**Batch ion beam etcher for 150 mm wafers**

**Who needs it, and why**
- Small wafer fabs and institutes that etch metals and stacked films which wet chemistry can't pattern.
- They run lots of 25 wafers and want a lot finished in one 8 hour shift.

**Process targets**
- Standard 150 mm wafers, 0.675 mm thick, with one flat.
- A load takes up to 90 minutes, 45 of them etching.
- Etch depth even within 5 %, on a wafer and between wafers.
- Ions of 300 to 900 eV, up to 0.5 A.
- Beam angle on the wafer from 0 to 80°, changed during a run, true within 1°.
- Photoresist stays below 100 °C.
- Below 0.001 Pa before etching, and below 0.05 Pa during it.

**Use and service**
- One operator lays wafers down flat, 0.9 to 1.25 m above the floor. The machine opens by hand with less than 50 N.
- Surfaces that catch sputtered material lift out for blasting, each under 20 kg.
- If power or air fails, the wafers stay under clean vacuum.
- An emergency stop ends motion and high voltage. Opening a high-voltage cover cuts it too.

**Site**
- Floor space 2.4 m wide and 1.8 m deep when shut, height 2.6 m, mass up to 2 t.
- 400 V three-phase, fused at 25 A.
- Cooling water at 18 to 25 °C and 0.35 to 0.5 MPa, air at 0.6 MPa, and nitrogen, all in 10 mm tube.
- Process gases in 6.35 mm tube. Exhaust to a KF40 flange.
- Instruments fit 19 inch racks (IEC 60297).

**Business**
- Ten machines a year. A premium product: uptime matters more than price.
- We are vacuum equipment builders with a machine, sheet metal and welding shop.
- No moulds or dies beyond simple tools that we turn ourselves.

## Design

## What the lot size and the beam ask for

At 90 minutes a load, a shift holds five loads, so five wafers a load is the least. Eight make a lot in four loads, or 6 hours.

The beam brings up to 900 V x 0.5 A = 450 W. I size supply and cooling for 1000 V and 0.6 A, or 600 W. At 6 l/min the water warms by 600 / (0.1 x 4186) = 1.4 K.

Air presses on the door with 0.101 MPa over the 916 mm seal circle, or 67 kN.

## Main choices

| Question | Taken | Rejected |
|---|---|---|
| Even etching | Holders orbit and spin through a 200 mm beam | A beam over the whole ring: 460 + 150 = 610 mm wide |
| Wafers a load | Eight | Six: 7.5 h a lot, half an hour spare. Ten: a stage about 110 mm wider, which strikes the liner as the door swings |
| Stage mounting | On the door, swinging out with it | On the rear wall: the farthest wafer lies 630 mm inside |
| High-vacuum pump | On top | Below: valve and pump stand 673 mm high, with 550 mm under the port. Behind: 2.0 m deep |
| Gate drive | Half-turn crank of 175 mm | A 350 mm cylinder on the end cover, in the way when the gate is drawn out |

The 239 mm deep console stands in front of the source, and the 870 mm high power cabinet under it. A console beyond the source would make the machine about 2.4 m wide and block the source's way out.

## Keeping the beam on the wafers at every angle

The stage tilts about the chamber's axis, and the wafers' plane contains that axis. The beam meets the orbit there, 230 mm from the stage's centre. That point doesn't move with tilt, so the grid stays 500 mm from it.

A fixed sun of 141 teeth turns planets of 43, which gives 3.28 turns on the carrier per orbit. A wafer therefore meets the beam at a new angle on each pass. The motor gives 15 N m x 3 x 0.95 = 43 N m. I estimate 30 N m to start against the seals.

Tilt runs through a 2:1 belt and a 72:1 worm: 5 N m x 144 x 0.39 = 280 N m. The stage weighs about 130 kg; hung 200 mm off the axis it would ask 255 N m. The shaft's seal takes some of the 25 N m left, so the stage's mass and centre have to be worked out before release. The wheel's 0.4 mm backlash at 108 mm radius is 0.2°.

## Getting a 644 mm stage out of the door

At 90° tilt the wafers lie face up, 1115 mm above the floor. As the door swings, the shield's far edge runs 1122 mm from the hinge and passes the liner's front edge with 10 mm. The drive pot has a dished lid, so its rim and screws pass with at least as much.

Door and stage weigh about 400 kg, centred 0.7 m from the hinge. That is 2.75 kN m, or 4.7 kN on each of two ball bearings 585 mm apart. The lower one also bears the weight, 3.9 kN. A plate braces the column's top to the chamber. A roller under the door takes weight on the chamber's sole when shut.

The door is 30 mm thick. As a plain supported disc it bends about 0.6 mm under vacuum.

## Cooling wafers that spin in vacuum

Water runs through the tilt shaft, a rotary sleeve, the main shaft and the carrier to eight copper holders in parallel. A sprung ring bows each wafer over a 1 mm crown with about 49 N, onto a 0.6 mm silicone pad. In the beam a wafer takes 450 W / 0.0314 m² = 14 kW/m². At 1 W/m K the pad adds 9 K.

At each end of a spindle, water meets a PTFE seal, then a drained air space, then an X-ring. A leak runs into the pot, where a probe reports it.

## Source, pump and gate

The source body is 293 mm across and passes a 318 mm port. Its two graphite grids stand 1.2 mm apart. Radial slots under their screws let the steel supports grow. A molybdenum shutter, 280 mm across, times the etch.

The cryopump takes 2500 l/s of argon. If neck and valve halve that, 0.05 Pa still allows 37 sccm.

The gate rolls on a carriage and climbs 1:6 ramps onto its seat. With air on top and 5 kN on the seal, each of four rollers carries (8.9 + 5) / 4 = 3.5 kN, against 7 kN static.

## Pieces for ten machines a year

| Pieces | Material | Process, and what it asks |
|---|---|---|
| Shell | 304L | Rolled from 8 mm plate; ports bored once round |
| Chamber door, door flange, port flanges, rear head | 304L | Plasma-cut, then turned |
| Base and console frames | S235 | Sawn tube, welded, painted |
| Base doors and drive cover | DC01 | Laser-cut, folded, powder-coated |
| Liner | 304 | Laser-cut and rolled, with an open seam |
| Carrier | 6061 | Turned, gun-drilled, nickel-plated; needs welded plugs |
| Wafer holders | Copper | Turned, plated, brazed to 304L backs |
| Worm; worm wheel and planets | 42CrMo4; CuSn12 bronze | Thread turned; teeth hobbed |
| Gate; its rails and tracks | 6061; 17-4PH | Milled; tracks finished after welding |
| Grids | Graphite | Drilled and milled in one set-up |

The liner is 1 mm thick: 1.95 m² weighs 15.5 kg. At 1.5 mm it would weigh 23 kg.

**Bought:** pumps, actuators, magnetic fluid seals, bearings, motors, gauges, flow controllers, source supply and switchgear.

## Order of assembly

1. Weld and paint the base; fit feet and vane pump.
2. Bolt down the welded chamber; fit liner and shutter.
3. Build the stage on its arm and pass its shaft through the door. The outer tilt bearing and worm wheel follow from outside.
4. Clamp the door to the chamber, then set up its column and arms and bolt them on.
5. Add gate valve, cryopump and vacuum lines.
6. Fit the source, then console, gas box and wiring.

## Check against the brief

- **Wafer size:** met, with a 151 mm pocket and a ring that follows the wafer's flat.
- **Lot in a shift:** four loads. Venting 0.6 m³ at 50 l/min takes 12 minutes and roughing about 5. With 45 of etching, 28 remain for the cryopump and for 24 ring screws, out and in again; the 90 minutes are to be tested.
- **Evenness within 5 %:** missed by sum. At 0° an even 200 mm beam covers 25° of orbit either side for a wafer's centre, but 21° on average for its rim, 16 % less. A mask must thin the beam's middle; its outline has to be worked out for every beam angle, then tested.
- **Ion energy and current:** partly missed. The supply gives 1000 V and 0.6 A, and space charge lets the grids pass about 1.15 A at 1200 V. At 300 eV, with 200 V on the accelerator grid, that falls to 1.15 x (500 / 1200)^1.5 = 0.3 A, so 0.5 A needs about 500 eV. The supply must put 400 V on that grid at 300 eV, for 1.15 x (700 / 1200)^1.5 = 0.51 A; so slim a margin has to be tested, as has the wider beam's evenness.
- **Angle:** range met, 0 to 90°. The 1° is missed toward a wafer's rim, where the crown alone slopes it by 1.1°; gear play adds 0.2°. The crown must be half as high, for 0.55 + 0.2 = 0.75°; that halves the pressure on the pad, so the resist has to be tested on it. The last 0.25° must cover how squarely source and door are set, which has to be measured.
- **Resist below 100 °C:** to be tested, since contact in vacuum is uncertain.
- **Both pressures:** to be tested.
- **Loading height:** met, 1115 mm. **Opening force:** to be tested.
- **Parts for blasting:** partly missed. Liner, stage shield, wafer rings and shutter blade come out, the heaviest at 15.5 kg. The door's inner face, the rear head, the shell's ends, the port necks and the stage's carrier, pot and arm have no liner and are cleaned in place. They need screwed-on covers of 1 mm sheet, about 5 kg on the door; near it they have to clear the window's flap and the swinging stage, and those on the stage have to clear the liner.
- **Power or air failure:** to be tested. Springs shut gate, shutter, roughing and vent valves, but how long the shut chamber stays clean isn't known.
- **Stop and covers:** high voltage met by design; motion partly missed, since gate and shutter still spring shut inside the machine, and the stage can swing down until the worm has its brake. A safety relay drops drives, source, pump and pilot valves, and a coded switch on the terminal can opens the supply's own loop. The helium compressor's outlet stays live, to keep the cryopump cold, and the cabinet's fan runs on. Whether gate, shutter, compressor and fan may still move after a stop is yours to decide.
- **Space:** met by the machine itself, about 2.1 m wide, 1.6 m deep with hose loops, and 2.35 m high. The helium compressor stands apart; I still have to ask you for its place.
- **Mass:** estimated at 1650 kg, to be weighed.
- **Current:** met; the branches add up to 4.8 + 7.5 + 4 + 2 = 18.3 A.
- **Services and racks:** connections met with the given tube sizes, KF40 and 19 inch panels. That 0.35 MPa drives 6 l/min through 7 mm bores isn't shown; the pressure drop has to be worked out.

Weak spots that remain:
- Sixteen greased X-rings on the spindles run at the edge of the vacuum and will wear. Uptime hangs on them, so their life has to be tested before release.
- The open gate's nose still covers about 2 % of the bore.
- Filaments should last about 40 hours, so the cathode draws out on its own flange.

One that I don't accept: the worm's 4.8° lead locks only while friction stays above about 0.08. Below that the stage can swing down on a hand at the open door. The worm needs a spring-set brake of 7 N m, twice the stage's 255 / 72 = 3.5 N m; its room between worm wheel and drive cover is still to be checked.

These five changes aren't yet in the model that follows. The brake holds up its release; the other four must be in before the machine meets your targets.

design.py (build123d, millimetres) builds the pieces and their assembly, and ends with product, the parts list, where each made piece names the folder of its shop programs. Its other words: bodies: what moves as one, the first standing still; joins: how the copies of a body hold; joints: a tree, each at 0 in the pose drawn; stops: copies that meet at the end of a range; loops: pins that close a linkage; couples: gears, screws, belts and cables; followers: pushed along until they touch; springs: their two ends; order: each copy with the way it comes from, and how far; show: about six seconds of the product at work; yearly: how many are made in a year; spec: the ratings, loads, sizes and flows of such a product; drives: what moves each axis; tools: tool points with their payload; harnesses: wires and cables with their ends, holds and runs, cut to length. Part 1 of 12:

FILE: design.py
"""Batch ion beam etching system: 200 mm DC source, tilting planetary stage for eight 150 mm wafers."""

import functools
import math
import re

from build123d import *


def polar(r, angle):
    return r * math.cos(math.radians(angle)), r * math.sin(math.radians(angle))


def circle_of(d, n, start=0, about=(0, 0)):
    return [(about[0] + u, about[1] + v) for u, v in (polar(d / 2, start + 360 * k / n) for k in range(n))]


def corners(w, h, about=(0, 0)):
    return [(about[0] + i * w / 2, about[1] + j * h / 2) for i in SIDES for j in SIDES]


# ---- Directions and standards
UP, DOWN, LEFT, RIGHT, FRONT, BACK = (0, 0, 1), (0, 0, -1), (-1, 0, 0), (1, 0, 0), (0, -1, 0), (0, 1, 0)
SIDES, MIDDLE, CUT = (-1, 1), ((0, 0),), Mode.SUBTRACT
SHEET = 1.5  # covers and skins
BACKLASH = 0.06  # of spur gears, in modules
CLEAR = {3: 3.4, 4: 4.5, 5: 5.5, 6: 6.6, 8: 9, 10: 11, 12: 14, 20: 22}
PITCH = {3: 0.5, 4: 0.7, 5: 0.8, 6: 1, 8: 1.25, 10: 1.5, 12: 1.75, 16: 2, 20: 2.5}
HEADS = {  # across, high
    "ISO4762": {4: (7, 4), 5: (8.5, 5), 6: (10, 6), 8: (13, 8), 10: (16, 10)},
    "ISO7380": {3: (5.7, 1.65), 4: (7.6, 2.2), 5: (9.5, 2.75), 6: (10.5, 3.3), 8: (14, 4.4)},
    "ISO4017": {12: (18, 7.5), 20: (30, 12.5)},
    "ISO4032": {6: (10, 5.2), 12: (18, 10.8)},
}
FASTENERS = {"ISO4762": "Cap screw", "ISO7380": "Button screw", "ISO4017": "Hexagon bolt", "ISO4026": "Set screw", "ISO4032": "Nut", "ISO2338": "Dowel"}
PANEL_NUTS = {6: (0.75, 9, 2), 12: (1, 17, 4), 16: (1, 19, 3), 22: (1.5, 27, 5), 32: (1.5, 36, 4)}  # pitch, across flats, high
BEARINGS = {  # bore, outside, width, over the inner ring
    "6008": (40, 68, 15, 49), "6010": (50, 80, 16, 59.6),
    "6016": (80, 125, 22, 94.4), "6203": (17, 40, 12, 24.4), "6805": (25, 37, 7, 28.8),
}
KF = {25: (40, 26.2, 28, 24), 40: (55, 41.2, 44.5, 40)}  # ISO 2861: outside, recess, tube, bore
KF_GAP, KF_STUB = 3.9, 40
ISO_D, ISO_T, ISO_BORE, ISO_TUBE, ISO_PCD, ISO_BOLTS, ISO_GAP = 425, 20, 318, 324, 395, 12, 5.6  # ISO-F320
G14, G14_PITCH = 13.16, 1.337  # pipe thread G1/4
TIGHT = 0.02  # interference of dowels and outer rings
LEAD_IN = 1  # chamfer where a bearing, seal or wheel is pushed on or in
DRILL_POINT = 118
STUD_FLANGE, TERMINAL_T = 2, 1  # of an earth stud, and a ring terminal's tongue

# ---- Main sizes
BASE_W, BASE_D, DECK_Z = 1280, 1300, 616
AXIS_X, AXIS_Z = 100, 1115  # axis of chamber, door and tilt, along y
DOOR_D, DOOR_Y, DOOR_T = 960, 100, 30
PORT_Y = 760  # beam axis and pump axis
SHOE_Z = 64  # underside of the pads that take feet and castors

# ---- Base
TUBE, TUBE_WALL, SILL_Z, DECK_T = 75, 4, 100, 6
RAIL_Z = DECK_Z - DECK_T - TUBE  # underside of the top rails
POST_H, TIE_L, EDGE_X = RAIL_Z - SILL_Z - TUBE, BASE_D - 2 * TUBE, (BASE_W - TUBE) / 2
FRAME_YS, FRAME_ZS = (TUBE / 2, BASE_D - TUBE / 2), (SILL_Z + TUBE / 2, RAIL_Z + TUBE / 2)
BAY_Z = sum(FRAME_ZS) / 2  # middle of doors and panels
ANCHOR_X, ANCHOR_PAD, ANCHOR_HOLES = 515, (100, 50, 12), circle_of(50, 2)  # pads on the sill for the brackets that tie the base to the floor
JOIST_XS = (AXIS_X - 300, AXIS_X + 300)  # under the saddles
SHOE_W, SHOE_L, SHOE_T, FOOT_Y, CASTOR_Y = 110, 170, 8, -48, 30
SIDE_SCREW_YS, REAR_SCREW_ZS = (-500, 0, 500), (-140, 140)
PULL_YS, PULL_Z, PULL_W, PULL_H = (-325, 325), 105, 70, 26
LEAF_W, LEAF_H, LEAF_T = EDGE_X - TUBE - 6, POST_H - 6, 20
LEAF_HINGE_X, LEAF_HINGE_Y, LEAF_HINGE_ZS = 566, -6, (-112, 112)
LATCH_X, LATCH_Z, LATCH_PIVOT = 102, 27, 30
LATCH_HOLES, TONGUE_Z = ((22, LATCH_PIVOT), (12, -LATCH_PIVOT)), -LEAF_T - 4
GRILLE_W, GRILLE_H, GRILLE_Z, GRILLE_PITCH = 484, 54, -138, 72
GRILLE_SCREWS = [(s * (GRILLE_W / 2 - 12), 0) for s in SIDES]
RISER_X, RISER_Y, RISER_PCD = -470, 700, 112  # roughing line, over the pump's inlet
PUMP_INLET, PUMP_EXHAUST, PUMP_H, PUMP_FEET, PUMP_GLAND = -285, -185, 310, (375, 175), (205, -72, 268)
PUMP_X, BEARER_T, TRAY_T = RISER_X - PUMP_INLET, 16, 2
TRAY_Z, BOBBIN_D, BOBBIN_H, PUMP_FOOT_T = SILL_Z + BEARER_T, 40, 30, 15
PUMP_Z = TRAY_Z + TRAY_T + BOBBIN_H  # on its rubber mounts the pump bounces at 11 Hz, under half its speed
BASE_FAN_AT, BASE_FAN_CUT, BASE_FAN_SCREWS = (-300, 0), 292, corners(307, 280)  # in the rear panel, behind the pump's motor
BASE_FAN_SIZES = (323, BASE_FAN_CUT, 260, 145)  # frame, cut-out, housing, depth
EXHAUST_Z, OUTLET_Y, OUTLET_T = 400, 1280, 6
MAST_X, MAST_Y, MAST_TOP = -530, 840, 1695
HELIUM_D, HELIUM_X, HELIUM_YS, HELIUM_Z, COLD_PLUG_Y = 26, -468, (820, 860), 1500, 902
GROMMET_HOLE, MAST_OUTLET_ZS = 28, (290, 255)
MAST_INLETS = ((-4, 730), (14, 620))  # in its rear wall
SOLE_YS, SOLE_BOLT_X = (130, 1120), 230
HINGE_X, HINGE_Y = -598, 140  # axis of the chamber door
DECK_HOLE_D, DECK_HOLES = 60, [(-500, 260), (-490, 560), (-310, 1140)]  # for cables and hoses
WATER_UNIONS, UNION_HOLE = [(-535, 410), (-510, 440)], 22.5  # through the deck
CABLE_TRAY_W, CABLE_TRAY_H, CABLE_TRAY_L, LANE_PITCH, TRAY_WINDOW_AT = 100, 80, 560, 14, (450, 495)  # under the deck, to the cabinet
UTILITY_X, UTILITY_Y, UTILITY_W, UTILITY_H = -300, 1240, 400, 300
BULKHEADS = [(u, 60) for u in (-170, -125, 75, 165)]  # water out, water in, nitrogen, air
VALVE_GROMMET_AT = (-150, 125)  # for the water valve's cable
UTILITY_DEVICES, DEVICE_SCREWS = [(-85, 190), (0, 215), (125, 215)], [(-14, 0), (14, 0)]  # flow switch, valve island, regulator
UTILITY_SCREWS = [(UTILITY_X + u, UTILITY_Y - 25) for u in (-160, 0, 160)]
ISLAND_PORTS, AIR_Z = [(16 * k - 24, z) for k in range(4) for z in (8, 18)], 30

# ---- Chamber
SHELL_D, SHELL_T, FLANGE_T, HEAD_T = 900, 8, 30, 25  # walls
FLANGE_Y = DOOR_Y + DOOR_T
SHELL_Y, HEAD_Y = FLANGE_Y + FLANGE_T, 1120
SHELL_L, BORE_D = HEAD_Y - SHELL_Y, SHELL_D - 2 * SHELL_T
SEAL_D, SEAL_CORD, DOVETAIL = 916, 8, (7.6, 11.8, 6.2)  # the groove's mouth, floor and depth
TOP_PORT, SOURCE_PORT = 565, 820  # axis to the flanges' faces
STUB_R = 478  # axis to the faces of the small ports
ROUGH_PORT, PIRANI_PORT, ION_PORT = (132, 880), (110, 1050), (35, 1050)  # angle from +x, y
WELD_PLAY, NECK_CUT = 0.2, BORE_D - 2  # round what is set into the wall; the necks stand 1 proud inside
VENT_AT, RELIEF_AT, VENT_SOCKET_Z = (250, 250), (-250, 250), 52  # on the rear head
EYE_ANGLES, EYE_DEPTH = ((90,), (60, 120)), 25  # M12 for lifting eyes in the rims of door flange and rear head
SADDLE_W, SADDLE_T, SADDLE_YS, SOLE_W, SOLE_T = 730, 20, (172, 1078), 140, 12
SOLE_BOLTS = [(AXIS_X + s * SOLE_BOLT_X, y) for y in SOLE_YS for s in SIDES]
ARM_Z, ARM_H = 250, 100  # the door's arms, above and below the axis
BRACE_Z, BRACE_T = AXIS_Z + ARM_Z + ARM_H / 2 + 3, 15
LUG_H, LUG_Z = 20, BRACE_Z - AXIS_Z - 10  # the brace's lug, and its middle over the axis
LUG_ANGLE = math.degrees(math.asin(2 * LUG_Z / SHELL_D))
BRACE_AT, LUG_L = (-315, 225), 250  # the lug runs along the shell from the door flange, and is welded to both
BRACE_BOLTS, BRACE_DOWELS = corners(50, 56, BRACE_AT), circle_of(66, 4, 0, BRACE_AT)  # the dowels carry the open door's moment
CLAMP_ANGLES, CLAMP_R, CLAMP_W, CLAMP_SWING = (75, -50), 505, 28, 90  # each clamp swings about an axis parallel to its screw
CLAMP_LUG_ZS, CLAMP_JOURNAL, CLAMP_SPRING_H = (-32, -44, -88), (24, -80), 1.1  # from the door's face: ledge, front, back; diameter, end
CLAMP_STUD = (12, -114, -84)  # thread for the nut and its jam nut
LINER_D, LINER_T, LINER_YS = 864, 1, (215, 1000)
LINER_BOSSES = [(angle, y) for y in (260, 560) for angle in (90, 210, 330)]
LARGE_PORTS = [(ISO_TUBE, (angle, PORT_Y)) for angle in (90, 0)]
SHELL_PORTS = [*LARGE_PORTS, (KF[40][2], ROUGH_PORT), (KF[25][2], PIRANI_PORT), (KF[25][2], ION_PORT)]
SHELL_BORES = [(d + WELD_PLAY, at) for d, at in SHELL_PORTS] + [(12.1, at) for at in LINER_BOSSES]
LINER_SEAM, LINER_HOLES = 2, [*((d + 6, at) for d, at in LARGE_PORTS), (60, ROUGH_PORT), *((CLEAR[6], at) for at in LINER_BOSSES)]
FEED_PCD = 110  # ISO-F63
BLADE_R, BLADE_D, SHUTTER_Y, SHUTTER_TUBE = 400, 280, 1095, 20
BLADE_SCREWS, BLADE_TANG_R, SHUTTER_WALL, SHUTTER_BEND = (150, 210), 25, 2.5, 60  # the arm holds the blade by a tang, from behind and outside the beam
QUARTER_TURN_BODY, SHUTTER_PORT = (168, 72, 88), (-12, 44)  # the actuator's length, width and height
SHIELD_GAP, SHUTTER_SCREW_ZS = 2, (-12, 0, 12)  # a washer parts the blade from its heat shield
SHUTTER_R = BLADE_R - SHIELD_GAP - SHEET - SHUTTER_TUBE / 2
SHUTTER_WAY = [(15, 0, 0), (SHUTTER_R, 0, 0), (SHUTTER_R, 0, SHUTTER_Y - PORT_Y - BLADE_SCREWS[0] + 20)]

# ---- Chamber door and its hinge
COLUMN_D, HUB_W, HUB_COLLAR, DOOR_SWING = 76, 84, 26, 95
ARM_Y, ARM_W, ARM_END, ARM_SLANT, ARM_BEND_R = 55, 50, -112, 22.5, 150
ARM_OFFSET = (HUB_W - ARM_W) / 2  # the arm's front is flush with its hub
ARM_BEND_X = HINGE_X + ((HINGE_Y - ARM_Y) * math.cos(math.radians(ARM_SLANT)) - ARM_OFFSET) / math.sin(math.radians(ARM_SLANT))
ARM_GAP, ARM_WALL = 2 * ARM_Z - ARM_H, 4
ARM_WAY = [(ARM_END - HINGE_X, ARM_Y - HINGE_Y), (ARM_BEND_X - HINGE_X, ARM_Y - HINGE_Y), Vector(HUB_W / 2, -ARM_OFFSET).rotate(Axis.Z, -ARM_SLANT)]  # from the hinge's axis
UPRIGHT_XS, UPRIGHT_W, UPRIGHT_D, UPRIGHT_WALL, WEB_H = (-430, -260), 50, 40, 3, 75
PAD_X, PAD_W, PAD_H, PAD_T = -178, 140, 168, 20
PAD_BOLTS = [(u, s * 68) for u in (-48, 0, 48) for s in SIDES]
STOP_R, STOP_ROOT, STOP_T, STOP_W, STOP_DROP = 105, 50, 16, 46, 4  # a plate on the upper hub's rear corner meets a rubber buffer under the brace
WINDOW_AT, WINDOW_D, WINDOW_VIEW, GLASS_D, GLASS_T, WINDOW_PCD = (304, 140), 138, 96, 112, 10, 125
GLASS_GAP, WINDOW_GROOVE = 0.2, (108.4, 98, 2.8)  # the glass floats between two O-rings; outside, inside, deep
FLAP_ARM, FLAP_SWING, FLAP_STOP_R, FLAP_BORE, FLAP_SEAL_ZS = 100, 70, 18, (8, 3), (-8, -16)  # bore and flat
FLAP_AT = (WINDOW_AT[0], WINDOW_AT[1] + FLAP_ARM)
LIFTING_HOLES = corners(113, 912)
ROLLER_AT, ROLLER_D, ROLLER_FIN_XS = (18, -417), 30, (-6, 10)
ROLLER_Y = DECK_Z + SOLE_T + ROLLER_D / 2 - AXIS_Z - ROLLER_AT[1]
CLAMP_REACH, JAW_ZS, CLAMP_TURNS = 70, (28, 52), 2.5
CLAMP_PAD_T, CLAMP_THREAD = 8, (JAW_ZS[0] - CLAMP_TURNS * PITCH[16], 58)  # the tip stops the screw at the jaw
SPIGOT_D, TIP_SEAT, LEVER_SEAT = 10.03, (CLAMP_PAD_T + 5, CLAMP_THREAD[0]), (-12, 14)  # ground, and pressed into reamed holes
LEVER_ANGLES = (128, 105)
BLOCK_X, BLOCK_W, BLOCK_H, BLOCK_D = -385, 112, 58, 40  # water block under the lower arm
BLOCK_PORTS, BLOCK_SCREWS, BLOCK_GRIP = (-22, 22), (0, 44), 14
DOOR_SENSOR_X, DOOR_SENSOR_DROP, DOOR_SENSOR_YS, SENSOR_REACH = -380, 45, (205, 235), 25
TILT_SENSOR_ANGLES, TILT_SENSOR_R, TILT_SENSOR_SCREWS = (45, 135), 92, ((122, -7), (122, 7))
TILT_PCD = 176
PILLARS = [(x, y) for x in (-185, 115) for y in (-188, 115)]
CHEEK_XS, CHEEK_YS, CHEEK_T, CHEEK_FOOT, CHEEK_BOLT_YS = (-115, 62), (-190, -96), 16, 10, (-108, -178)  # x: the cheeks' inner faces
CHEEK_BOLT_X, CHEEK_DOWEL_X = CHEEK_T + 10, CHEEK_T + 22
CHEEK_BOLTS = [(x + s * CHEEK_BOLT_X, y) for x, s in zip(CHEEK_XS, SIDES) for y in CHEEK_BOLT_YS]
CHEEK_DOWELS = [(x + s * CHEEK_DOWEL_X, CHEEK_BOLT_YS[0]) for x, s in zip(CHEEK_XS, SIDES)]
CHEEK_TIE_T, CHEEK_TIE_ZS = 6, (117, 144, 171)
CHEEK_TIE_SCREWS = [(x + s * CHEEK_T / 2, z) for x, s in zip(CHEEK_XS, SIDES) for z in CHEEK_TIE_ZS]
CABLE_POST_AT, DOOR_STUD_AT = (-140, -15), (-160, 60)  # under the cover

# ---- Tilt drive, along z from the door's outer face
TILT_BEARING_ZS, TILT_HOUSING_L, TILT_SHAFT_END, TILT_BORE = (30, 112), 134, 223, 50
TILT_GROOVE, HUB_RECESS = (151.4, 141, 3), 3  # the housing's O-ring: outside, inside, deep
GLAND_ANGLE, GLAND_R, GLAND_Z = 135, 37, 206  # where the rotation motor's wires leave the shaft
WORM_M, WHEEL_TEETH, WORM_D, WORM_L, WORM_Z, WHEEL_W, WHEEL_END, WHEEL_PLAY = 3, 72, 36, 60, 156, 28, 176, 0.04
WORM_SEAT_D, WORM_SEATS = 17.01, ((CHEEK_XS[0] - CHEEK_T - 1, CHEEK_XS[0]), (CHEEK_XS[1], CHEEK_XS[1] + 12))  # ground for two 6203 bearings
WORM_Y, WORM_LEAD = -(WORM_M * WHEEL_TEETH + WORM_D) / 2, math.pi * WORM_M
WORM_BACKLASH, WHEEL_KEYWAY, TILT_THREAD = 0.4, (14, 43.8), (80, WHEEL_END - 1, WHEEL_END + 16)
BELT_PITCH, PULLEY_TEETH, BELT_X = 5, (30, 60), CHEEK_XS[0] - CHEEK_T - 11
PULLEY_HUBS = ((14, 33), (15, 40))  # bore, outside
STEPPER_Y, STEPPER_Z, STEPPER_HOLES = -146, 61, 69.6  # where the 425 belt is taut
BELT_TAKE_UP, CHEEK_WEB = 4, 5  # the motor slides so far either way in slots; the wall under its nuts
TILT_FLAG_AT, TILT_SENSOR_Z = polar(TILT_SENSOR_R, TILT_SENSOR_ANGLES[0]), WORM_Z - WHEEL_W / 2 - 6 - SENSOR_REACH
COVER_XS, COVER_YS, COVER_D = (-200, 130), (-203, 130), 240
PLUG_THREADS, COVER_PLUGS = (32, 16), ((-25, 110), (14, 110))  # y, z on its left side
SOCKET_YS, SOCKET_H, SOCKET_T, SOCKET_SCREWS = (-52, 34), 138, 3, [(-180, y) for y in (-38, 20)]  # the sockets' plate stays on the door
DIAL_D, DIAL_BORE, DIAL_PCD, TILT_HUB_D, TILT_HUB_T = 210, 154, 198, 150, 30
TICK_R, TICKS = DIAL_BORE / 2 + 1, [(angle, 6 if angle % 15 else 12) for angle in range(0, 360, 5)]
HUB_PORTS, HUB_INNER_PORTS, HUB_SCREWS, HUB_SCREW_SEAT = circle_of(72, 2, 45), circle_of(26, 2, 45), circle_of(63, 4), 17
CRANK_Z, CRANK_W, CRANK_T, CRANK_WALL, CRANK_THROW, CRANK_ENDS, STAGE_ARM_D = -68, 120, 60, 5, 265, (-320, 60), 76

# ---- Planetary stage, along z from the wafers' plane
HOLDERS, ORBIT_R, WAFER_D, WAFER_T, PAD_THICK, HOLDER_D, HOLDER_T = 8, 230, 150, 0.675, 0.6, 170, 12
WAFER_FLAT = math.sqrt(WAFER_D**2 - 57.5**2) / 2  # SEMI M1
POCKET_D, POCKET_RIM, NOTCH_X, PLATEN_D = 151, 2.5, 67, 153  # the rim stands over a wafer that still lies flat, and centres it; tweezers go under its flat
CROWN_R, CROWN_SLOPE = 2400, 1.1  # 1 high: 50 N on the wafer's rim bow it over this with about 3 kPa all over
RING_LIP, RING_TOP, RING_PCD, RING_PLAY, RING_SKIRT = 2.5, 5, 162, 0.5, 1 - HOLDER_T  # the ring slides straight down over the holder
RING_RELIEF = 3  # the width of the groove that clears the holder's rim and the wafer's edge
RING_KEYS, RING_KEY_W, RING_KEY_H = (0, 110, 250), 8, 4.5  # spaced so that it drops in one way only; until then they keep it off the wafer
RING_SCREWS, RING_SHOULDER, RING_HEAD, RING_THREAD = circle_of(RING_PCD, 3, 60), (4, 14), (6, 3), (3, 4)  # diameters and lengths of a shoulder screw
RING_SPRING = {"wire": 0.7, "outer": 5.6, "active_coils": 6, "free_length": 17, "fitted_length": 11.5}  # 17 N with its screw tight on the shoulder
RING_SEAT = RING_SHOULDER[1] - HOLDER_T - RING_SPRING["fitted_length"]
STAGE_Y = PORT_Y - ORBIT_R  # the beam meets the orbit on the tilt axis
GEAR_M, SUN_TEETH, PLANET_TEETH, GEAR_ZS = 2.5, 141, 43, (-116, -104)
CARRIER_D, CARRIER_ZS, CARRIER_PCD, CARRIER_PLUG = 530, (-102, -22), 78, (10, 259, 264)  # a plug's diameter, and its two radii
SPINDLE_D, SPINDLE_BORE, SPINDLE_BEARING, END_FLOAT, SPINDLE_WAY_X = 25, 25.2, BEARINGS["6805"][1:3], 0.15, 6  # a bearing in each face of the carrier: outside, width
BEARING_RELIEF, GALLERY_W = (33, 0.5), 6  # clear of the inner ring: diameter, depth
SUPPLY_Z, RETURN_Z, DRAIN_Z = WAY_ZS = -49, -65, -81  # the drain is open to the air in the pot
SPINDLE_SEAL_ZS, VACUUM_SEAL_ZS, NOSE_SEAL_ZS = (-43.5, -73), (-32.5, -90), (-57, -73, -89)
WEEP_Z, WEEP_D, WAIST_L, WAIST_R = -38, 2.5, 7, SPINDLE_D / 2 - 0.6  # a slanted hole in the spindle drains the front air space to the rear one
WEEP_WAY = (0, WAIST_R, WEEP_Z), (0, -WAIST_R, DRAIN_Z)
SPINDLE_GROOVE, SLEEVE_GROOVE = (29.9, 2.2), (52.5, 3.2)  # of the PTFE water seals: diameter, width
VACUUM_GROOVE = (29.9, 2.8)  # of the X-rings
CARRIER_GROOVES = [(z, width) for zs, width in ((VACUUM_SEAL_ZS, VACUUM_GROOVE[1]), (SPINDLE_SEAL_ZS, SPINDLE_GROOVE[1]), (WAY_ZS, GALLERY_W)) for z in zs]
SHIELD_D, SHIELD_Z, SHIELD_PCD = 644, -4, 505
POT_D, POT_T, POT_ZS, HEAD_Z, POT_PCD, SUN_PCD = 254, 4, (-315, -142), -122, 276, 160
LID_RIM, LID_FLOOR, LID_DISH_D, LID_DISH_DEPTH = 8, 10, 260, 13  # dished over the gears, so that the pot swings past the liner at every tilt
LID_GROOVE, SLEEVE_FLAT, BACK_T = (263.4, 253, 3), 38.5, 5
MAIN_BEARING_ZS, SLEEVE_SEAL_ZS, SLEEVE_PORT_ZS, MOTOR_PLATE_Z = (-162, -202), (-242, -265, -288), (-253, -277), -300
SLEEVE_ZS, SLEEVE_PIN_AT = (MOTOR_PLATE_Z + 0.3, MOTOR_PLATE_Z + 69), polar(33, 90)
SPUR_M, SPUR_TEETH, SPUR_ZS, PINION_W, PINION_HUB = 2, (21, 63), (-330, -310), 22, (28, 10)
GEAR_KEYWAY, PINION_BORE, PLANET_BORE = (8, 18.3), (12, 5), (20, 8.5)  # bore and flat
PILLAR_FLATS, LEAK_SENSOR_AT, LEAK_PROBE = 17, (0, -112), (18, 43)  # on a pillar, the probe ends 1 from the lid at the foot of the wall: the pot's lowest corner at every tilt
MAIN_SEAL = (90, 60, 24)  # outside, bore, length; the shaft's collar in it is the shoulder of the front bearing
MAIN_THREADS = ((50, MAIN_BEARING_ZS[1] + 1, MAIN_BEARING_ZS[1] - 13), (30, SPUR_ZS[0] + 1, SPUR_ZS[0] - 9))
MOTOR_X, MOTOR_PILLARS, MOTOR_SCREWS = SPUR_M * sum(SPUR_TEETH) / 2, corners(110, 150), circle_of(40, 4, 45)

# ---- Gate valve, from the middle of its bore on its inner floor
VALVE_W, VALVE_END, VALVE_CORNER, VALVE_H, VALVE_T, VALVE_WALL, VALVE_RING = 430, 640, 95, 56, 8, 12, 24
VALVE_TOP, VALVE_BEND, RIB_XS, RIB_H = VALVE_H + VALVE_T, 2 * VALVE_WALL, (295, 415, 535), 14
BONNET_W, BONNET_H, BONNET_T = 470, 132, 12
BONNET_SCREWS = [(u, s * 52) for u in (-210, -105, 0, 105, 210) for s in SIDES]
VALVE_THREAD_XS = (-86, 603)
YOKE_X, GATE_CRANK, RAMP_RUN, RAMP_LIFT, RAMP_SPARE = 200, 175, 18, 3, 3
GATE_SHAFT_X, GATE_PAD_T = YOKE_X + GATE_CRANK, 20
GATE_D, GATE_ZS, GATE_PIN_XS, GATE_PIN_Z, GATE_SEAL_D, GATE_SIDE_XS = 350, (8, 42), (-50, 50), 24, 334, (-72, 122)  # 1 bar on top bends it 0.2 at the seal
GATE_DOVETAIL, CUTTER_ENTRY_D = (4.5, 9, 3.9), 9.5  # the seal groove's mouth, floor and depth, from a 60 degree cutter
CARRIAGE_Y, CARRIAGE_ZS, CARRIAGE_FLOOR, WHEEL_XS = 188, (4, 39), 25, (-90, 100)
GATE_RAIL_Y, GATE_RAIL_XS, GATE_RAIL_SCREWS = GATE_D / 2 + 0.5, (-110, YOKE_X - 16), [(x, 15) for x in (143, 159)]
GATE_ROLLER, CARRIAGE_WHEEL, GUIDE_ROLLER = (22, 12, 23, 10), (22, 12, 12, 10), (16, 11, 12, 6)  # diameter, width, stud's length and thread
ROLLER_SHANK = (10.02, 11)  # the reamed seat of a gate roller's stud, ahead of its thread
GUIDE_XS, GUIDE_Z, STRIKE_T, NOSE_W = (-102, 172), 26, 5, 48
GUIDE_Y, GATE_RAIL_T = (GATE_RAIL_Y + CARRIAGE_Y) / 2, CARRIAGE_Y - GATE_RAIL_Y
TRACK_XS, TRACK_T, WHEEL_ROOM, GUIDE_ROOM = (-105, VALVE_END - 10), 6, 1, 0.5  # play over the wheels and beside the guide rollers, on faces that are milled after welding
TRACK_W = VALVE_W / 2 - VALVE_WALL - GUIDE_Y - GUIDE_ROLLER[0] / 2 - GUIDE_ROOM
NOSE_X = VALVE_WALL + STRIKE_T + (GATE_ROLLER[0] - VALVE_W) / 2  # axis of the nose's rollers
WHEEL_Z, GATE_BUSH_D, GATE_SHAFT_SEAL_ZS = TRACK_T + CARRIAGE_WHEEL[0] / 2, 28, (3.5, 8.5)
GATE_SPRINGS_AT, GATE_SPRING_X = [(s * 160, sum(GATE_ZS) / 2) for s in SIDES], 110
GATE_SPRING = {"wire": 1.2, "outer": 12, "active_coils": 10, "free_length": 49, "fitted_length": 24}  # 36 N shut, 10 N open
RACK_AT, RACK_BOLTS, RACK_FOOT = (33, 76), corners(140, 100, (30, 0)), 15  # the actuator's cylinder and screws, from its pinion

# ---- Cryopump and lines
CRYO_D, CRYO_H, COLD_HEAD_H, COLD_MOTOR_ANGLE, CRYO_PORT_Z = 340, 356, 514, 230, 404
REGEN_ANGLE, REGEN_R, TRAP_L = 145, 225, 170
ANGLE_VALVES = {25: (50, 48, 148), 40: (65, 66, 158)}  # axis to face, body, height
RISER_D, RISER_CAP_T, RISER_TOP, RISER_BRANCH_ZS, BRANCH_L = 88.9, 5, 1216, (1135, 800), 80
ROUGH_TRAP_L, BELLOWS_L = 120, DECK_Z + RISER_CAP_T - PUMP_Z - PUMP_H - KF_GAP
RISER_L = RISER_TOP - KF_STUB - DECK_Z - RISER_CAP_T
VALVE_Z = AXIS_Z + TOP_PORT + ISO_GAP + VALVE_RING + VALVE_T
CRYO_Z = VALVE_Z + VALVE_TOP + VALVE_RING + ISO_GAP
ROUGH_WAY = [(-335, 665, 1492), (-440, 675, 1484)]
REGEN_WAY = [(-70, 1000, 1800), (-168, 1005, 1738), (-198, 1000, 1605), (-299, 985, 1442), (-410, 945, 1190)]
EXHAUST_WAY = [(PUMP_X + PUMP_EXHAUST, 860, 532), (PUMP_X + PUMP_EXHAUST, 1040, 420)]

# ---- Ion source, along z from the inner face of its flange toward the stage
RECESS, GAS_TUBE, GAS_BORE, GAS_INLET_L = 4.5, 6.35, 4.6, 200
SOURCE_X = AXIS_X + SOURCE_PORT + ISO_GAP + RECESS
MOUNT_Z, MOUNT_D, INSULATOR_L, POLE_D, POLE_T, DISCHARGE_D, DISCHARGE_L = 130, 290, 25, 256, 6, 224, 150
POLE_Z = MOUNT_Z + 6 + INSULATOR_L
FRONT_POLE_Z = POLE_Z + POLE_T + DISCHARGE_L
ANODE_Z, ANODE_D, ANODE_L, ANODE_HOLE, ANODE_BEND = POLE_Z + POLE_T + INSULATOR_L, 208, 115, 152, 4
BEAM_D, GRID_D, GRID_T, GRID_GAP, SUPPORT_T = 200, 230, 1, 1.2, 4
SCREEN_HOLE, ACCEL_HOLE, GRID_PITCH = 4, 2.5, 5  # space charge allows 1.15 A of argon at 1200 V; -170 V holds the electrons back
GRID_ROWS = range(-BEAM_D // GRID_PITCH, BEAM_D // GRID_PITCH)
GRID_HOLES = [at for i in GRID_ROWS for j in GRID_ROWS if math.hypot(*(at := (GRID_PITCH * (i + j % 2 / 2), j * polar(GRID_PITCH, 60)[1]))) < (BEAM_D - SCREEN_HOLE) / 2 + 1]
GRID_SHOULDER, BALL_SEAT = (4, GRID_T + 0.03), 5.1  # radial slots under shoulder screws let the steel supports grow as they heat
SCREEN_Z = FRONT_POLE_Z + POLE_T + SUPPORT_T
ACCEL_Z, SHROUD_END = SCREEN_Z + 2 * GRID_T + GRID_GAP, SCREEN_Z + 20
SOURCE_PILLARS, BODY_INSULATORS, ANODE_INSULATORS = circle_of(240, 4, 45), circle_of(200, 4), circle_of(176, 3, 15)
TIE_RODS, MAGNETS = circle_of(240, 4, 45), [at for k, at in enumerate(circle_of(240, 16)) if k % 4 != 2]
GRID_BALLS, GRID_CLAMPS, GRID_SCREW_PCD = circle_of(243, 8, 22.5), circle_of(243, 4), 216
CATHODE_SPAN, CATHODE_PORT, CATHODE_FLANGE_D, GUIDE_D = 36, 56, 100, 52  # the cathode draws out backward on a flange of its own
CATHODE_SCREWS, CATHODE_GROOVE, SOURCE_BACK = circle_of(86, 4, 45), (70, 62, 2.3), RECESS - ISO_T
CATHODE_AT, NEUTRALIZER_AT = circle_of(CATHODE_SPAN, 2), circle_of(273, 2, 22.5)
BODY_LEAD_AT, ANODE_LEAD_AT, ACCEL_LEAD_AT, GAS_AT = [polar(65, 195)], [polar(88, 67)], [polar(136.5, 112.5)], [(0, -62)]
LEADS = NEUTRALIZER_AT + BODY_LEAD_AT + ANODE_LEAD_AT + ACCEL_LEAD_AT
LEAD_Z, CATHODE_Z, NEUTRALIZER_Z, WIRE_D = 15, 215, 370, 0.5
GUIDE_BACK, CATHODE_RIM = POLE_Z + SOURCE_BACK, (72, -11)  # the flange's rim: from this diameter, back
POST_THREAD = (4, GUIDE_BACK + 2, GUIDE_BACK - 8)
CAN_D, CAN_L, CAN_PCD, CAN_GLAND_AT, CAN_RIM, CAN_BENDS = 330, 150, 350, (-70, -70), 18, (10, 3)
CAN_SWITCH_ANGLE, CAN_SWITCH_R, CAN_SWITCH_ZS = 120, 198, (40, 58)  # its coded target lies in the flange between two bolts
TARGET_AT, TARGET_D, TARGET_T = polar(CAN_SWITCH_R, -CAN_SWITCH_ANGLE), 12, 5
RING_SEAT_Z, SOURCE_STUD_AT = -50, (-110, 50)  # of the ring terminals on the feedthroughs; the earth stud

# ---- Console and power cabinet
RACK_X, RACK_Y, RACK_W, RACK_D, RACK_ZS, BAR, BAR_WALL = 960, 36, 544, 239, (72, 1646), 30, 2
TAPPED_WALL = 4  # of the tubes that panels are screwed to
CABINET_X, CABINET_Z, SKIRT_T = 1420, 870, 11  # right side, top of its frame, depth of the left panel
RACK_LEFT, RACK_RIGHT, RACK_BACK = RACK_X - RACK_W / 2, RACK_X + RACK_W / 2, RACK_Y + RACK_D
RACK_OPENING, RACK_H, CABINET_H, CABINET_TIE_L = RACK_W - 2 * BAR, RACK_ZS[1] - RACK_ZS[0], CABINET_Z - RACK_ZS[0], BASE_D - BAR - RACK_BACK
CABINET_Y, CABINET_MID_X, CABINET_MID_Z = RACK_BACK + CABINET_TIE_L / 2, (RACK_LEFT + CABINET_X) / 2, RACK_ZS[0] + CABINET_H / 2
TIE_SCREW_YS, RAIL_SCREW_XS, BACK_SCREW_ZS = (-440, 0, 440), (-300, 0, 300), (910, 1260, 1610)
CABLE_WINDOW, CABLE_WINDOW_AT, FAN_CUT, FAN_AT, AIR_OUTLET_AT, INLET_AT = (110, 70), (360, 596), 177, (-30, -220), (170, 220), (-246, -280)
TOP_GLAND_AT, GAS_GROMMET_AT, COMPRESSOR_AT, CABINET_TRAY_AT, RUNNER_DROP = (1165, 830), (1020, 1075), (-296, 30), (966, 430), 105
UNIT, PANEL_W, PANEL_T, PANEL_PITCH, STRIP_W, STRIP_T = 44.45, 482.6, 3, 465, 16, 6  # IEC 60297, 19 inch
RACK_UNITS = {"gauge": 3, "touch": 6, "stop": 2, "blank": 1, "switch": 6, "drawer": 2, "source": 5, "monitor": 4, "breaker": 5}  # from the top
UNITS_TOP = (sum(RACK_ZS) + sum(RACK_UNITS.values()) * UNIT) / 2
PANEL_ZS = {name: UNITS_TOP - UNIT * (sum(list(RACK_UNITS.values())[:k]) + units / 2) for k, (name, units) in enumerate(RACK_UNITS.items())}
INSTRUMENTS = {  # place on its panel, front, depth, display and its place
    "gauge": ((-6, 8), (236, 86), 150, (121, 27), (3, 8)),
    "touch": ((0, 5), (311, 243), 55, (241, 186), (0, -2)),
    "monitor": ((78, 0), (254, 164), 180, (65, 38), (-12, 19)),
}
BEZEL_SCREWS, FAN_SCREWS = {name: corners(sizes[1][0] - 11, sizes[1][1] - 30) for name, sizes in INSTRUMENTS.items()}, corners(190, 170)
BUZZER_AT, STOP_AT, KEY_AT = (183, -107), (0, 4), (72, 4)
SUPPLY_SCREEN, SOURCE_PLUG_L = (157, 123), 85
WELL_W, WELL_H, WELL_D = 427, 186, 22
TOGGLES = [(x, 28) for x in (-172, -125, -75, -5, 43, 111, 166)] + [(x, -48) for x in (-172, -125, 166)]
TOGGLE_LAMPS, LAMP_HOLE = [(x, y + 35) for x, y in TOGGLES], 8.2
BREAKERS, BREAKER_V, BREAKER_RAIL, POLE_W = {-159: 4, -90: 3, -21: 4, 61: 4, 143: 4}, 0, 73.5, 17.8  # x: poles
BREAKER_RAIL_L, BREAKER_H, BREAKER_D, END_CLAMP_W, LAMP_OFFSET = 444, 85, 68, 9.5, 6
BREAKER_LAMPS = [(x + LAMP_OFFSET, 65) for x in BREAKERS]
RAIL_H, TERMINAL_Z, SIGNAL_TERMINALS = 7.5, 18, {"13": (LAMP_OFFSET - 2.5, 36), "14": (LAMP_OFFSET + 2.5, 36)}  # over the rail's face
DRAWER_W, DRAWER_L, DRAWER_H, DRAWER_TRAVEL, SLIDE_T, HANDLE_SPAN, HANDLE_V = 432, 250, 70, 175, 10, 410, 27
SLIDE_HOLES, DRAWER_HOLES = (37, 229), (35, 215)
TOWER_AT, TOWER_D, TOWER_ZS = (1028, 120), 56, (101, 209, 279, 345, 417)  # over the roof: body, green, amber, red, top
RACK_FEET = [(RACK_X - 225, 80, 0), (RACK_X + 225, 80, 0), (CABINET_X - 47, 289, 0), (RACK_X - 225, BASE_D - 44, 180), (CABINET_X - 47, BASE_D - 44, 180)]
PLATE_Y, PLATE_W, PLATE_H, PLATE_T, PLATE_POST_T = 910, 700, 720, 2.5, 10  # the mounting plate and all on it
PLATE_SCREWS = corners(PLATE_W - 200, PLATE_H - 36)
RAIL_L, DUCT_L, DUCT_W, DUCT_H, DUCT_VS, SLOT_W, SLOT_PITCH = 580, 600, 40, 60, (305, 85, -115), 12, 20
RAILS = ((0, 195, RAIL_L), (0, -15, RAIL_L), (124, -200, BREAKER_RAIL_L))  # middle, length
SIDE_DUCT_U, SIDE_DUCT_V, SIDE_DUCT_L = (DUCT_L + DUCT_W) / 2, (DUCT_VS[0] + DUCT_VS[-1]) / 2, DUCT_VS[0] - DUCT_VS[-1] + DUCT_W
RAIL_SCREW_END = 8
RAIL_SCREWS = [(u + s * (length / 2 - RAIL_SCREW_END), v) for u, v, length in (*RAILS, *((0, v, DUCT_L) for v in DUCT_VS)) for s in SIDES]
RAIL_SCREWS += corners(2 * SIDE_DUCT_U, SIDE_DUCT_L - 2 * RAIL_SCREW_END, (0, SIDE_DUCT_V))
GAS_BOX_Y, GAS_BOX, GAS_PLATE_H, GAS_LINE_XS = 1145, (440, 290, 190), 25, (-120, 0, 120)
FLOW_Y, FLOW_Z, FLOW_L, GLAND_L, FACE_SEAL = 40, 12.7, 124, 70, (14.29, 1.411)  # face seal 1/4
MANIFOLD_Y, GAS_VALVE_X, GAS_LINE_X = FLOW_Y - FLOW_L / 2 - GLAND_L - 4, 175, 250
GAS_PILLARS, FLOW_SCREWS = [(s * 195, 0) for s in SIDES], [(s * 9, s * 34.5) for s in SIDES]
GAS_SCREWS = corners(RACK_W - BAR, 200, (RACK_X, GAS_BOX_Y))
GAS_LINE_Y, GAS_LINE_Z, GAS_BEND = PORT_Y - GAS_BOX_Y - MANIFOLD_Y, AXIS_Z + GAS_AT[0][1] - CABINET_Z - SHEET - GAS_PLATE_H - FLOW_Z, 20
GAS_LINE_WAY = [(GAS_VALVE_X + 8, 0, 0), (GAS_LINE_X, 0, 0), (GAS_LINE_X, GAS_LINE_Y, 0), (GAS_LINE_X, GAS_LINE_Y, GAS_LINE_Z), (SOURCE_X + GAS_INLET_L + 10 - RACK_X, GAS_LINE_Y, GAS_LINE_Z)]

# ---- Interlock board
BOARD_AT, BOARD_W, BOARD_H, BOARD_T, BOARD_LIFT, BOARD_HOLE = (-200, -215), 200, 90, 1.6, 12, 3.2
BOARD_HOLES = [(u, s * 29) for u in (-94, 0, 94) for s in SIDES]
BOARD_PLUGS = {  # pluggable terminals 3.81: place along the edge, upper or lower edge, nets from pin 1
    "J1": (-20, 1, "+24V_IN 0V +24V_IN SAFE PUMP SOURCE DRIVES".split()),  # supply, the safety relay's contact, contactor coils
    "J2": (-60, 1, "DOOR CAN WATER VACUUM ROUGHED GATE_IS_OPEN GATE_IS_SHUT TILT_0 TILT_90 SOURCE +24V SAFE".split()),  # to the inputs
    "J3": (20, 1, "PUMP SOURCE_ON DRIVES_ON OPEN_ON COOLING ROUGH REGEN VENT_ON SHUTTER GAS".split()),  # from the outputs
    "J4": (60, 1, "GAS 0V +24V 0V CAN".split()),  # gas valve and can switch
    "J5": (80, 1, "+24V VACUUM SAFE ROUGHED".split()),  # the gauge readout's two set points
    "J6": (-60, -1, "GATE_OPEN 0V +24V GATE_IS_OPEN +24V GATE_IS_SHUT ROUGH 0V +24V 0V DOOR".split()),  # valves and door switch
    "J7": (-10, -1, "SHUTTER REGEN 0V VENT COOLING 0V +24V 0V WATER".split()),  # valve island, water valve and flow switch
    "J8": (75, -1, "+24V 0V TILT_0 +24V 0V TILT_90".split()),  # tilt sensors
}

# ---- Hoses and cables
WATER_D, WATER_BORE, COIL_D, COIL_TURNS, COUPLER_L = 10, 7, 46, 9, 36
COIL_WAY = [(-245, -95, 765), (-57, -172, 768), (58, -182, 945)]  # start, where its end tangents meet, end
COIL_RUN_OUT = ((21, 45, 7), (17, 80, 20), (14, 90, 40))  # radius, angle and rise past its last turn
HINGE_WATER_WAY = [(-470, 410, 700), (-366, 385, 690), (-370, 220, 740)]
CONDUIT, DOOR_CONDUIT, CONDUIT_D, ARM_CONDUIT_Z = "grey conduit 16", "grey conduit 16.5", 22, 897
SLACK_WAY = [(-345, 10, 1105), (-388, -45, 1095), (-335, -98, 1085), (-272, -50, 1072)]  # of the door's two cables
HINGE_CONDUIT_WAY = [(-640, 70, 870), (-692, 70, 770), (-670, 80, 680)]
MAST_CONDUIT_WAY = [(-628, 840, 0), (-672, 745, -90), (-655, 660, -185)]  # z from its outlet
GATE_AIR_WAYS = [[(345, 690, 1810), (318, 660, 1878), (360, 720, 1895)], [(345, 690, 1800), (300, 620, 1808), (322, 640, 1840), (365, 720, 1862)]]
GATE_AIR_AT = (76, 1075)  # their tie on the shell: angle, y
AIR_D, TIE_MOUNT_H = 4, 6
DUCT_LANES = {"Mains": (8, 34, 1), "Control": (0, 17, -1), "Console": (-8, 34, -1), "Gas box": (0, 48, -1)}  # off the middle, height, side duct
FIELD_LANES = {"gauges": (-2, 12), "valves": (-1, 13), "door": (0, 15), "pump": (1, 8), "earth": (2, 5)}  # lane in the trays, bundle
FLOOR_LANE_X, FLOOR_LANE_PITCH, FEEDER_D, TRUNK_D, TRUNK_Y = 1300, 22, 20, 16, 150  # in cabinet and console
EARTH_SLACK = 40  # the inlet's earth core hangs in a loop, so that it lets go last
SHELL_LANES, DOOR_SWITCH_ANGLE = {"gauges": 984, "valves": 948}, 150  # y of the cables round the shell
VALVE_LANE_X = 320  # of the cables over the gate valve's rear edge
AIR_MOUNTS = [(370, -150, 0), (370, 220, 0), (170, 400, 60), (130, -130, 90), (285, -60, 0)]  # on the rear head: place, turn
SHUTTER_CABLE_MOUNTS = [(200, 0, 90), (420, -90, 0)]  # likewise, for the shutter's sensor
VALVE_AIR_WAY = [(-135, 895, 2010), (-162, 885, 2080), (-165, 875, 2160), (-145, 850, 2270)]

# ---- Sketch and feature helpers, for use inside BuildPart
PLANES = {"X": (Plane.YZ, 1), "Y": (Plane.XZ, -1), "Z": (Plane.XY, 1)}  # places across X are (y, z), across Y (x, z)


def across(axis, at):
    plane, sign = PLANES[axis]
    return plane.offset(sign * at)


def facing(way, x=0, y=0, z=0):
    """A place whose z points that way; on an upright face its y points up."""
    side = RIGHT if way in (UP, DOWN) else Vector(UP).cross(Vector(way))
    return Location(Plane(origin=(x, y, z), x_dir=side, z_dir=way))


def outline(points, plane=Plane.XY):
    """A closed sketch through corners (u, v) or (u, v, radius)."""
    with BuildSketch(plane, mode=Mode.PRIVATE) as sketch:
        Polygon(*[p[:2] for p in points], align=None)
        for u, v, r in (p for p in points if len(p) == 3):
            fillet(sketch.vertices().sort_by_distance((u, v, 0))[0], r)
    return sketch.sketch


def rectangle(w, h, r=0, about=(0, 0)):
    return [(about[0] + i * w / 2, about[1] + j * h / 2, r)[: 3 if r else 2] for i, j in ((-1, -1), (1, -1), (1, 1), (-1, 1))]


def prism(points, a, b, axis="Z", mode=Mode.ADD):
    extrude(outline(points, across(axis, min(a, b))), abs(b - a), dir={"X": RIGHT, "Y": BACK, "Z": UP}[axis], mode=mode)


def turned(points, mode=Mode.ADD):
    """A half section of (radius, z) revolved about z."""
    revolve(outline(points, Plane.XZ), Axis.Z, mode=mode)


def block(x0, x1, y0, y1, z0, z1, mode=Mode.ADD):
    with Locations(((x0 + x1) / 2, (y0 + y1) / 2, (z0 + z1) / 2)):
        Box(abs(x1 - x0), abs(y1 - y0), abs(z1 - z0), mode=mode)


def rod(d, a, b, at=MIDDLE, axis="Z", mode=Mode.ADD, place=Location()):
    with Locations([place * Location(across(axis, (a + b) / 2)) * Pos(u, v) for u, v in at]):
        Cylinder(d / 2, abs(b - a), mode=mode)


def drill(d, a, b, at=MIDDLE, axis="Z", place=Location()):
    rod(d, a, b, at, axis, CUT, place)


def drill_point(d, *floors):
    """The cone that a drill leaves at the floor of a blind hole."""
    with Locations(*floors):
        Cone(d / 2, 0, d / 2 / math.tan(math.radians(DRILL_POINT / 2)), align=(Align.CENTER, Align.CENTER, Align.MIN), mode=CUT)


def ring(outside, bore, a, b, mode=Mode.ADD):
    turned([(bore / 2, a), (outside / 2, a), (outside / 2, b), (bore / 2, b)], mode)


def rims(part, *sizes):
    """Its round edges of these diameters and z."""
    return part.edges().filter_by(GeomType.CIRCLE).filter_by(lambda edge: any(math.dist((2 * edge.radius, edge.arc_center.Z), size) < 1e-4 for size in sizes))


def hexagon(flats, a, b, mode=Mode.ADD):
    prism(circle_of(flats / math.cos(math.radians(30)), 6), a, b, mode=mode)


def keyway(w, reach, a, b):
    block(0, reach, -w / 2, w / 2, a, b, CUT)


def flatted_bore(d, flat, a, b):
    with BuildSketch(across("Z", a), mode=Mode.PRIVATE) as sketch:
        Circle(d / 2)
        with Locations((flat + d / 2, 0)):
            Rectangle(d, d, mode=CUT)
    extrude(sketch.sketch, b - a, mode=CUT)


def slots(length, width, a, b, at, axis="Z", angle=0):
    with BuildSketch(across(axis, (a + b) / 2), mode=Mode.PRIVATE) as sketch:
        with Locations(*at):
            SlotOverall(length, width, rotation=angle)
    extrude(sketch.sketch, abs(b - a) / 2, both=True, mode=CUT)


def box_tube(w, h, wall, a, b, axis="Z"):
    prism(rectangle(w, h, 1.5 * wall), a, b, axis)
    prism(rectangle(w - 2 * wall, h - 2 * wall, 0.5 * wall), a, b, axis, CUT)


def folded(path, t, a, b, axis="Z", r=None):
    """Sheet that lies on the left of a path of corners, bent to an inside radius r (t if left out)."""
    r, points = r or t, [Vector(*p) for p in path]
    ways = [(q - p).normalized() for p, q in zip(points, points[1:])]
    near, far = [], []
    for p, before, after in zip(points, [ways[0], *ways], [*ways, ways[-1]]):
        q = p + Vector(UP).cross(before + after) * (t / (1 + before.dot(after)))
        turn = before.cross(after).Z
        radii = ((), ()) if abs(turn) < 1e-6 else ((r + t,), (r,)) if turn > 0 else ((r,), (r + t,))
        near.append((p.X, p.Y, *radii[0]))
        far.append((q.X, q.Y, *radii[1]))
    prism(near + far[::-1], a, b, axis)


def pan(w, h, depth, t):
    """A sheet on z = 0 with four flanges toward +z and relieved corners."""
    folded([(-w / 2, depth), (-w / 2, 0), (w / 2, 0), (w / 2, depth)], t, 2.5 * t - h / 2, h / 2 - 2.5 * t, "Y")
    folded([(-h / 2, depth), (-h / 2, 0), (h / 2, 0), (h / 2, depth)], t, 2.5 * t - w / 2, w / 2 - 2.5 * t, "X")


def piped(path, d, bore):
    with BuildSketch(Plane(origin=path @ 0, z_dir=path % 0), mode=Mode.PRIVATE) as sketch:
        Circle(d / 2)
        if bore:
            Circle(bore / 2, mode=CUT)
    sweep(sketch.sketch, path)


def bent(points, r=None):
    """A line through corners that are rounded to r, or as widely as they can be."""
    with BuildLine(mode=Mode.PRIVATE) as path:
        points = [Vector(p) for p in points]
        here = points[0]
        for a, b, c in zip(points, points[1:], points[2:]):
            into, out = (b - a).normalized(), (c - b).normalized()
            room = min((b - here).length, (c - b).length / (1 if c is points[-1] else 2)) - 2
            lead = r * math.tan(math.radians(into.get_angle(out)) / 2) if r else room
            start, end = b - into * lead, b + out * lead
            Line(here, start)
            TangentArc(start, end, tangent=into)
            here = end
        Line(here, points[-1])
    return path.wire()


def kf_flange(size, length, place=Location()):
    """A KF flange whose face lies on the place's z = 0 and looks along +z, with its tube behind."""
    outside, recess, tube, bore = (d / 2 for d in KF[size])
    back = -3 - (outside - tube) * math.tan(math.radians(15))
    half = [(bore, -length), (tube, -length), (tube, back), (outside, -3), (outside, 0), (recess, 0), (recess, -2.5), (bore, -2.5)]
    revolve(outline(half, Plane(place * Location(Plane.XZ))), Axis(place))


SOCKET_WELLS = {"RJ45": (11.8, 6.8), "D-sub 9": (17, 8.5), "D-sub 15": (25, 8.5)}

UNIT_SOCKETS = {  # on bought units, by the unit's word: kind, place of the mouth
    "gauge": ("pluggable 3.81 10", facing(DOWN, 60, 0, -INSTRUMENTS["gauge"][2])),
    **{f"gauge {k}": ("RJ45", facing(DOWN, 25 * k - 110, 0, -INSTRUMENTS["gauge"][2])) for k in (1, 2, 3)},
    "touch": ("pluggable 3.81 2", facing(DOWN, 100, -80, -INSTRUMENTS["touch"][2])),
    "touch link": ("RJ45", facing(DOWN, 50, -80, -INSTRUMENTS["touch"][2])),
    "monitor": ("pluggable 3.81 4", facing(DOWN, 70, -50, -INSTRUMENTS["monitor"][2])),
    "monitor sensor": ("D-sub 9", facing(DOWN, -78, 0, -INSTRUMENTS["monitor"][2])),
    "source": ("M23 5", facing(DOWN, 160, -60, -458)),
    "source link": ("RJ45", facing(DOWN, 160, -10, -450)),
    "source interlock": ("pluggable 3.81 2", facing(DOWN, 160, 20, -450)),
    "source output": ("M48 10", facing(DOWN, 90, 50, -458)),
    **{f"controller {k}": ("RJ45", Pos(32 * k - 70, 0, 75)) for k in (1, 2)},
    "pirani": ("RJ45", Pos(0, 0, 88)),
    "ion": ("D-sub 15", facing(BACK, 0, 30, 80)),
    "cryo": ("M12 4", facing(BACK, 0, 53, CRYO_H + 40)),
    "gas": ("D-sub 9", facing(FRONT, 0, -39, 100) * Rot(0, 0, 90)),
    "water": ("M12 4", facing(LEFT, -29, 0, 36)),
    "island": ("M12 5", Pos(-24, 35, 60)),
    "shutter": ("M12 4", facing(RIGHT, 58, 0, QUARTER_TURN_BODY[2] + 14)),
}


def unit_sockets(unit):
    """A threaded boss for each round plug of that unit, and a well for each of the others."""
    for kind, place in (socket for name, socket in UNIT_SOCKETS.items() if name.split()[0] == unit):
        size, *poles = (float(number) for number in re.findall(r"[\d.]+", kind))
        if kind.startswith("M"):
            rod(size, -8, 0, place=place)
            drill(min(size - 2, 36), -6, 0, place=place)
            rod(min(size - 5, 33), -6, -1, place=place)  # insert
        else:
            with Locations(place):
                Box(*(SOCKET_WELLS.get(kind) or (size * poles[0] + 1, 7.5)), 16, mode=CUT)
        if kind.startswith("D-sub"):
            with Locations(place * Pos(0, 0, -4.5)):
                Box(*(side - 2 for side in SOCKET_WELLS[kind]), 7)  # insert


def teeth(module, count, backlash, plane, turn=0):
    """A 20 degree involute wheel with a tooth on +x."""
    pitch = module * count / 2
    base, root, tip = pitch * math.cos(math.radians(20)), pitch - 1.25 * module, pitch + module
    roll = lambda r: math.degrees(math.tan(math.acos(base / r)) - math.acos(base / r))
    half = lambda r: 90 / count - math.degrees(backlash / 2 / pitch) + roll(pitch) - roll(max(r, base))
    start = max(base, root)
    with BuildSketch(plane, mode=Mode.PRIVATE) as sketch:
        edges = []
        for k in range(count):
            mid = turn + 360 * k / count
            for s in SIDES:
                edges.append(Edge.make_three_point_arc(*(polar(r, mid + s * half(r)) for r in (start, pitch, tip))))
                if start > root:
                    edges.append(Edge.make_line(*(polar(r, mid + s * half(r)) for r in (root, start))))
            edges.append(Edge.make_three_point_arc(*(polar(tip, mid + s * half(tip)) for s in (-1, 0, 1))))
            edges.append(Edge.make_three_point_arc(*(polar(root, mid + a) for a in (half(root), 180 / count, 360 / count - half(root)))))
        add(Face(Wire(edges)))
    return sketch.sketch


def gear(module, count, a, b):
    extrude(teeth(module, count, BACKLASH * module, across("Z", a)), b - a, dir=UP)


# ---- Standard parts
@functools.cache
def make_standard(name, which=None):
    kind, size = name.split()
    d, length = ([float(v) for v in re.findall(r"[\d.]+", size)] + [0])[:2]
    with BuildPart() as part:
        if kind == "BEARING":
            bore, outside, width, split = BEARINGS[size]
            ring(split if which == "inner" else outside, split + 0.4 if which == "outer" else bore, 0, width)
        elif kind == "ORING":
            Torus((d + length) / 2, length / 2)
        elif kind == "ISO2338":
            rod(d, 0, length)
        elif kind == "ISO4026":
            rod(d, -length, 0)
            hexagon(d / 2, -length / 3, 0, CUT)
        elif kind == "ISO4032":
            flats, high = HEADS[kind][d]
            hexagon(flats, 0, high)
            drill(d, 0, high)
        else:
            head, high = HEADS[kind][d]
            rod(d, -length, 0)
            if kind == "ISO4017":
                hexagon(head, 0, high)
            else:
                rod(head, 0, high)
                chamfer(part.edges().sort_by(Axis.Z)[-1], high * (0.7 if kind == "ISO7380" else 0.1))
                hexagon(0.6 * d, high / 2, high, CUT)
    return part.part
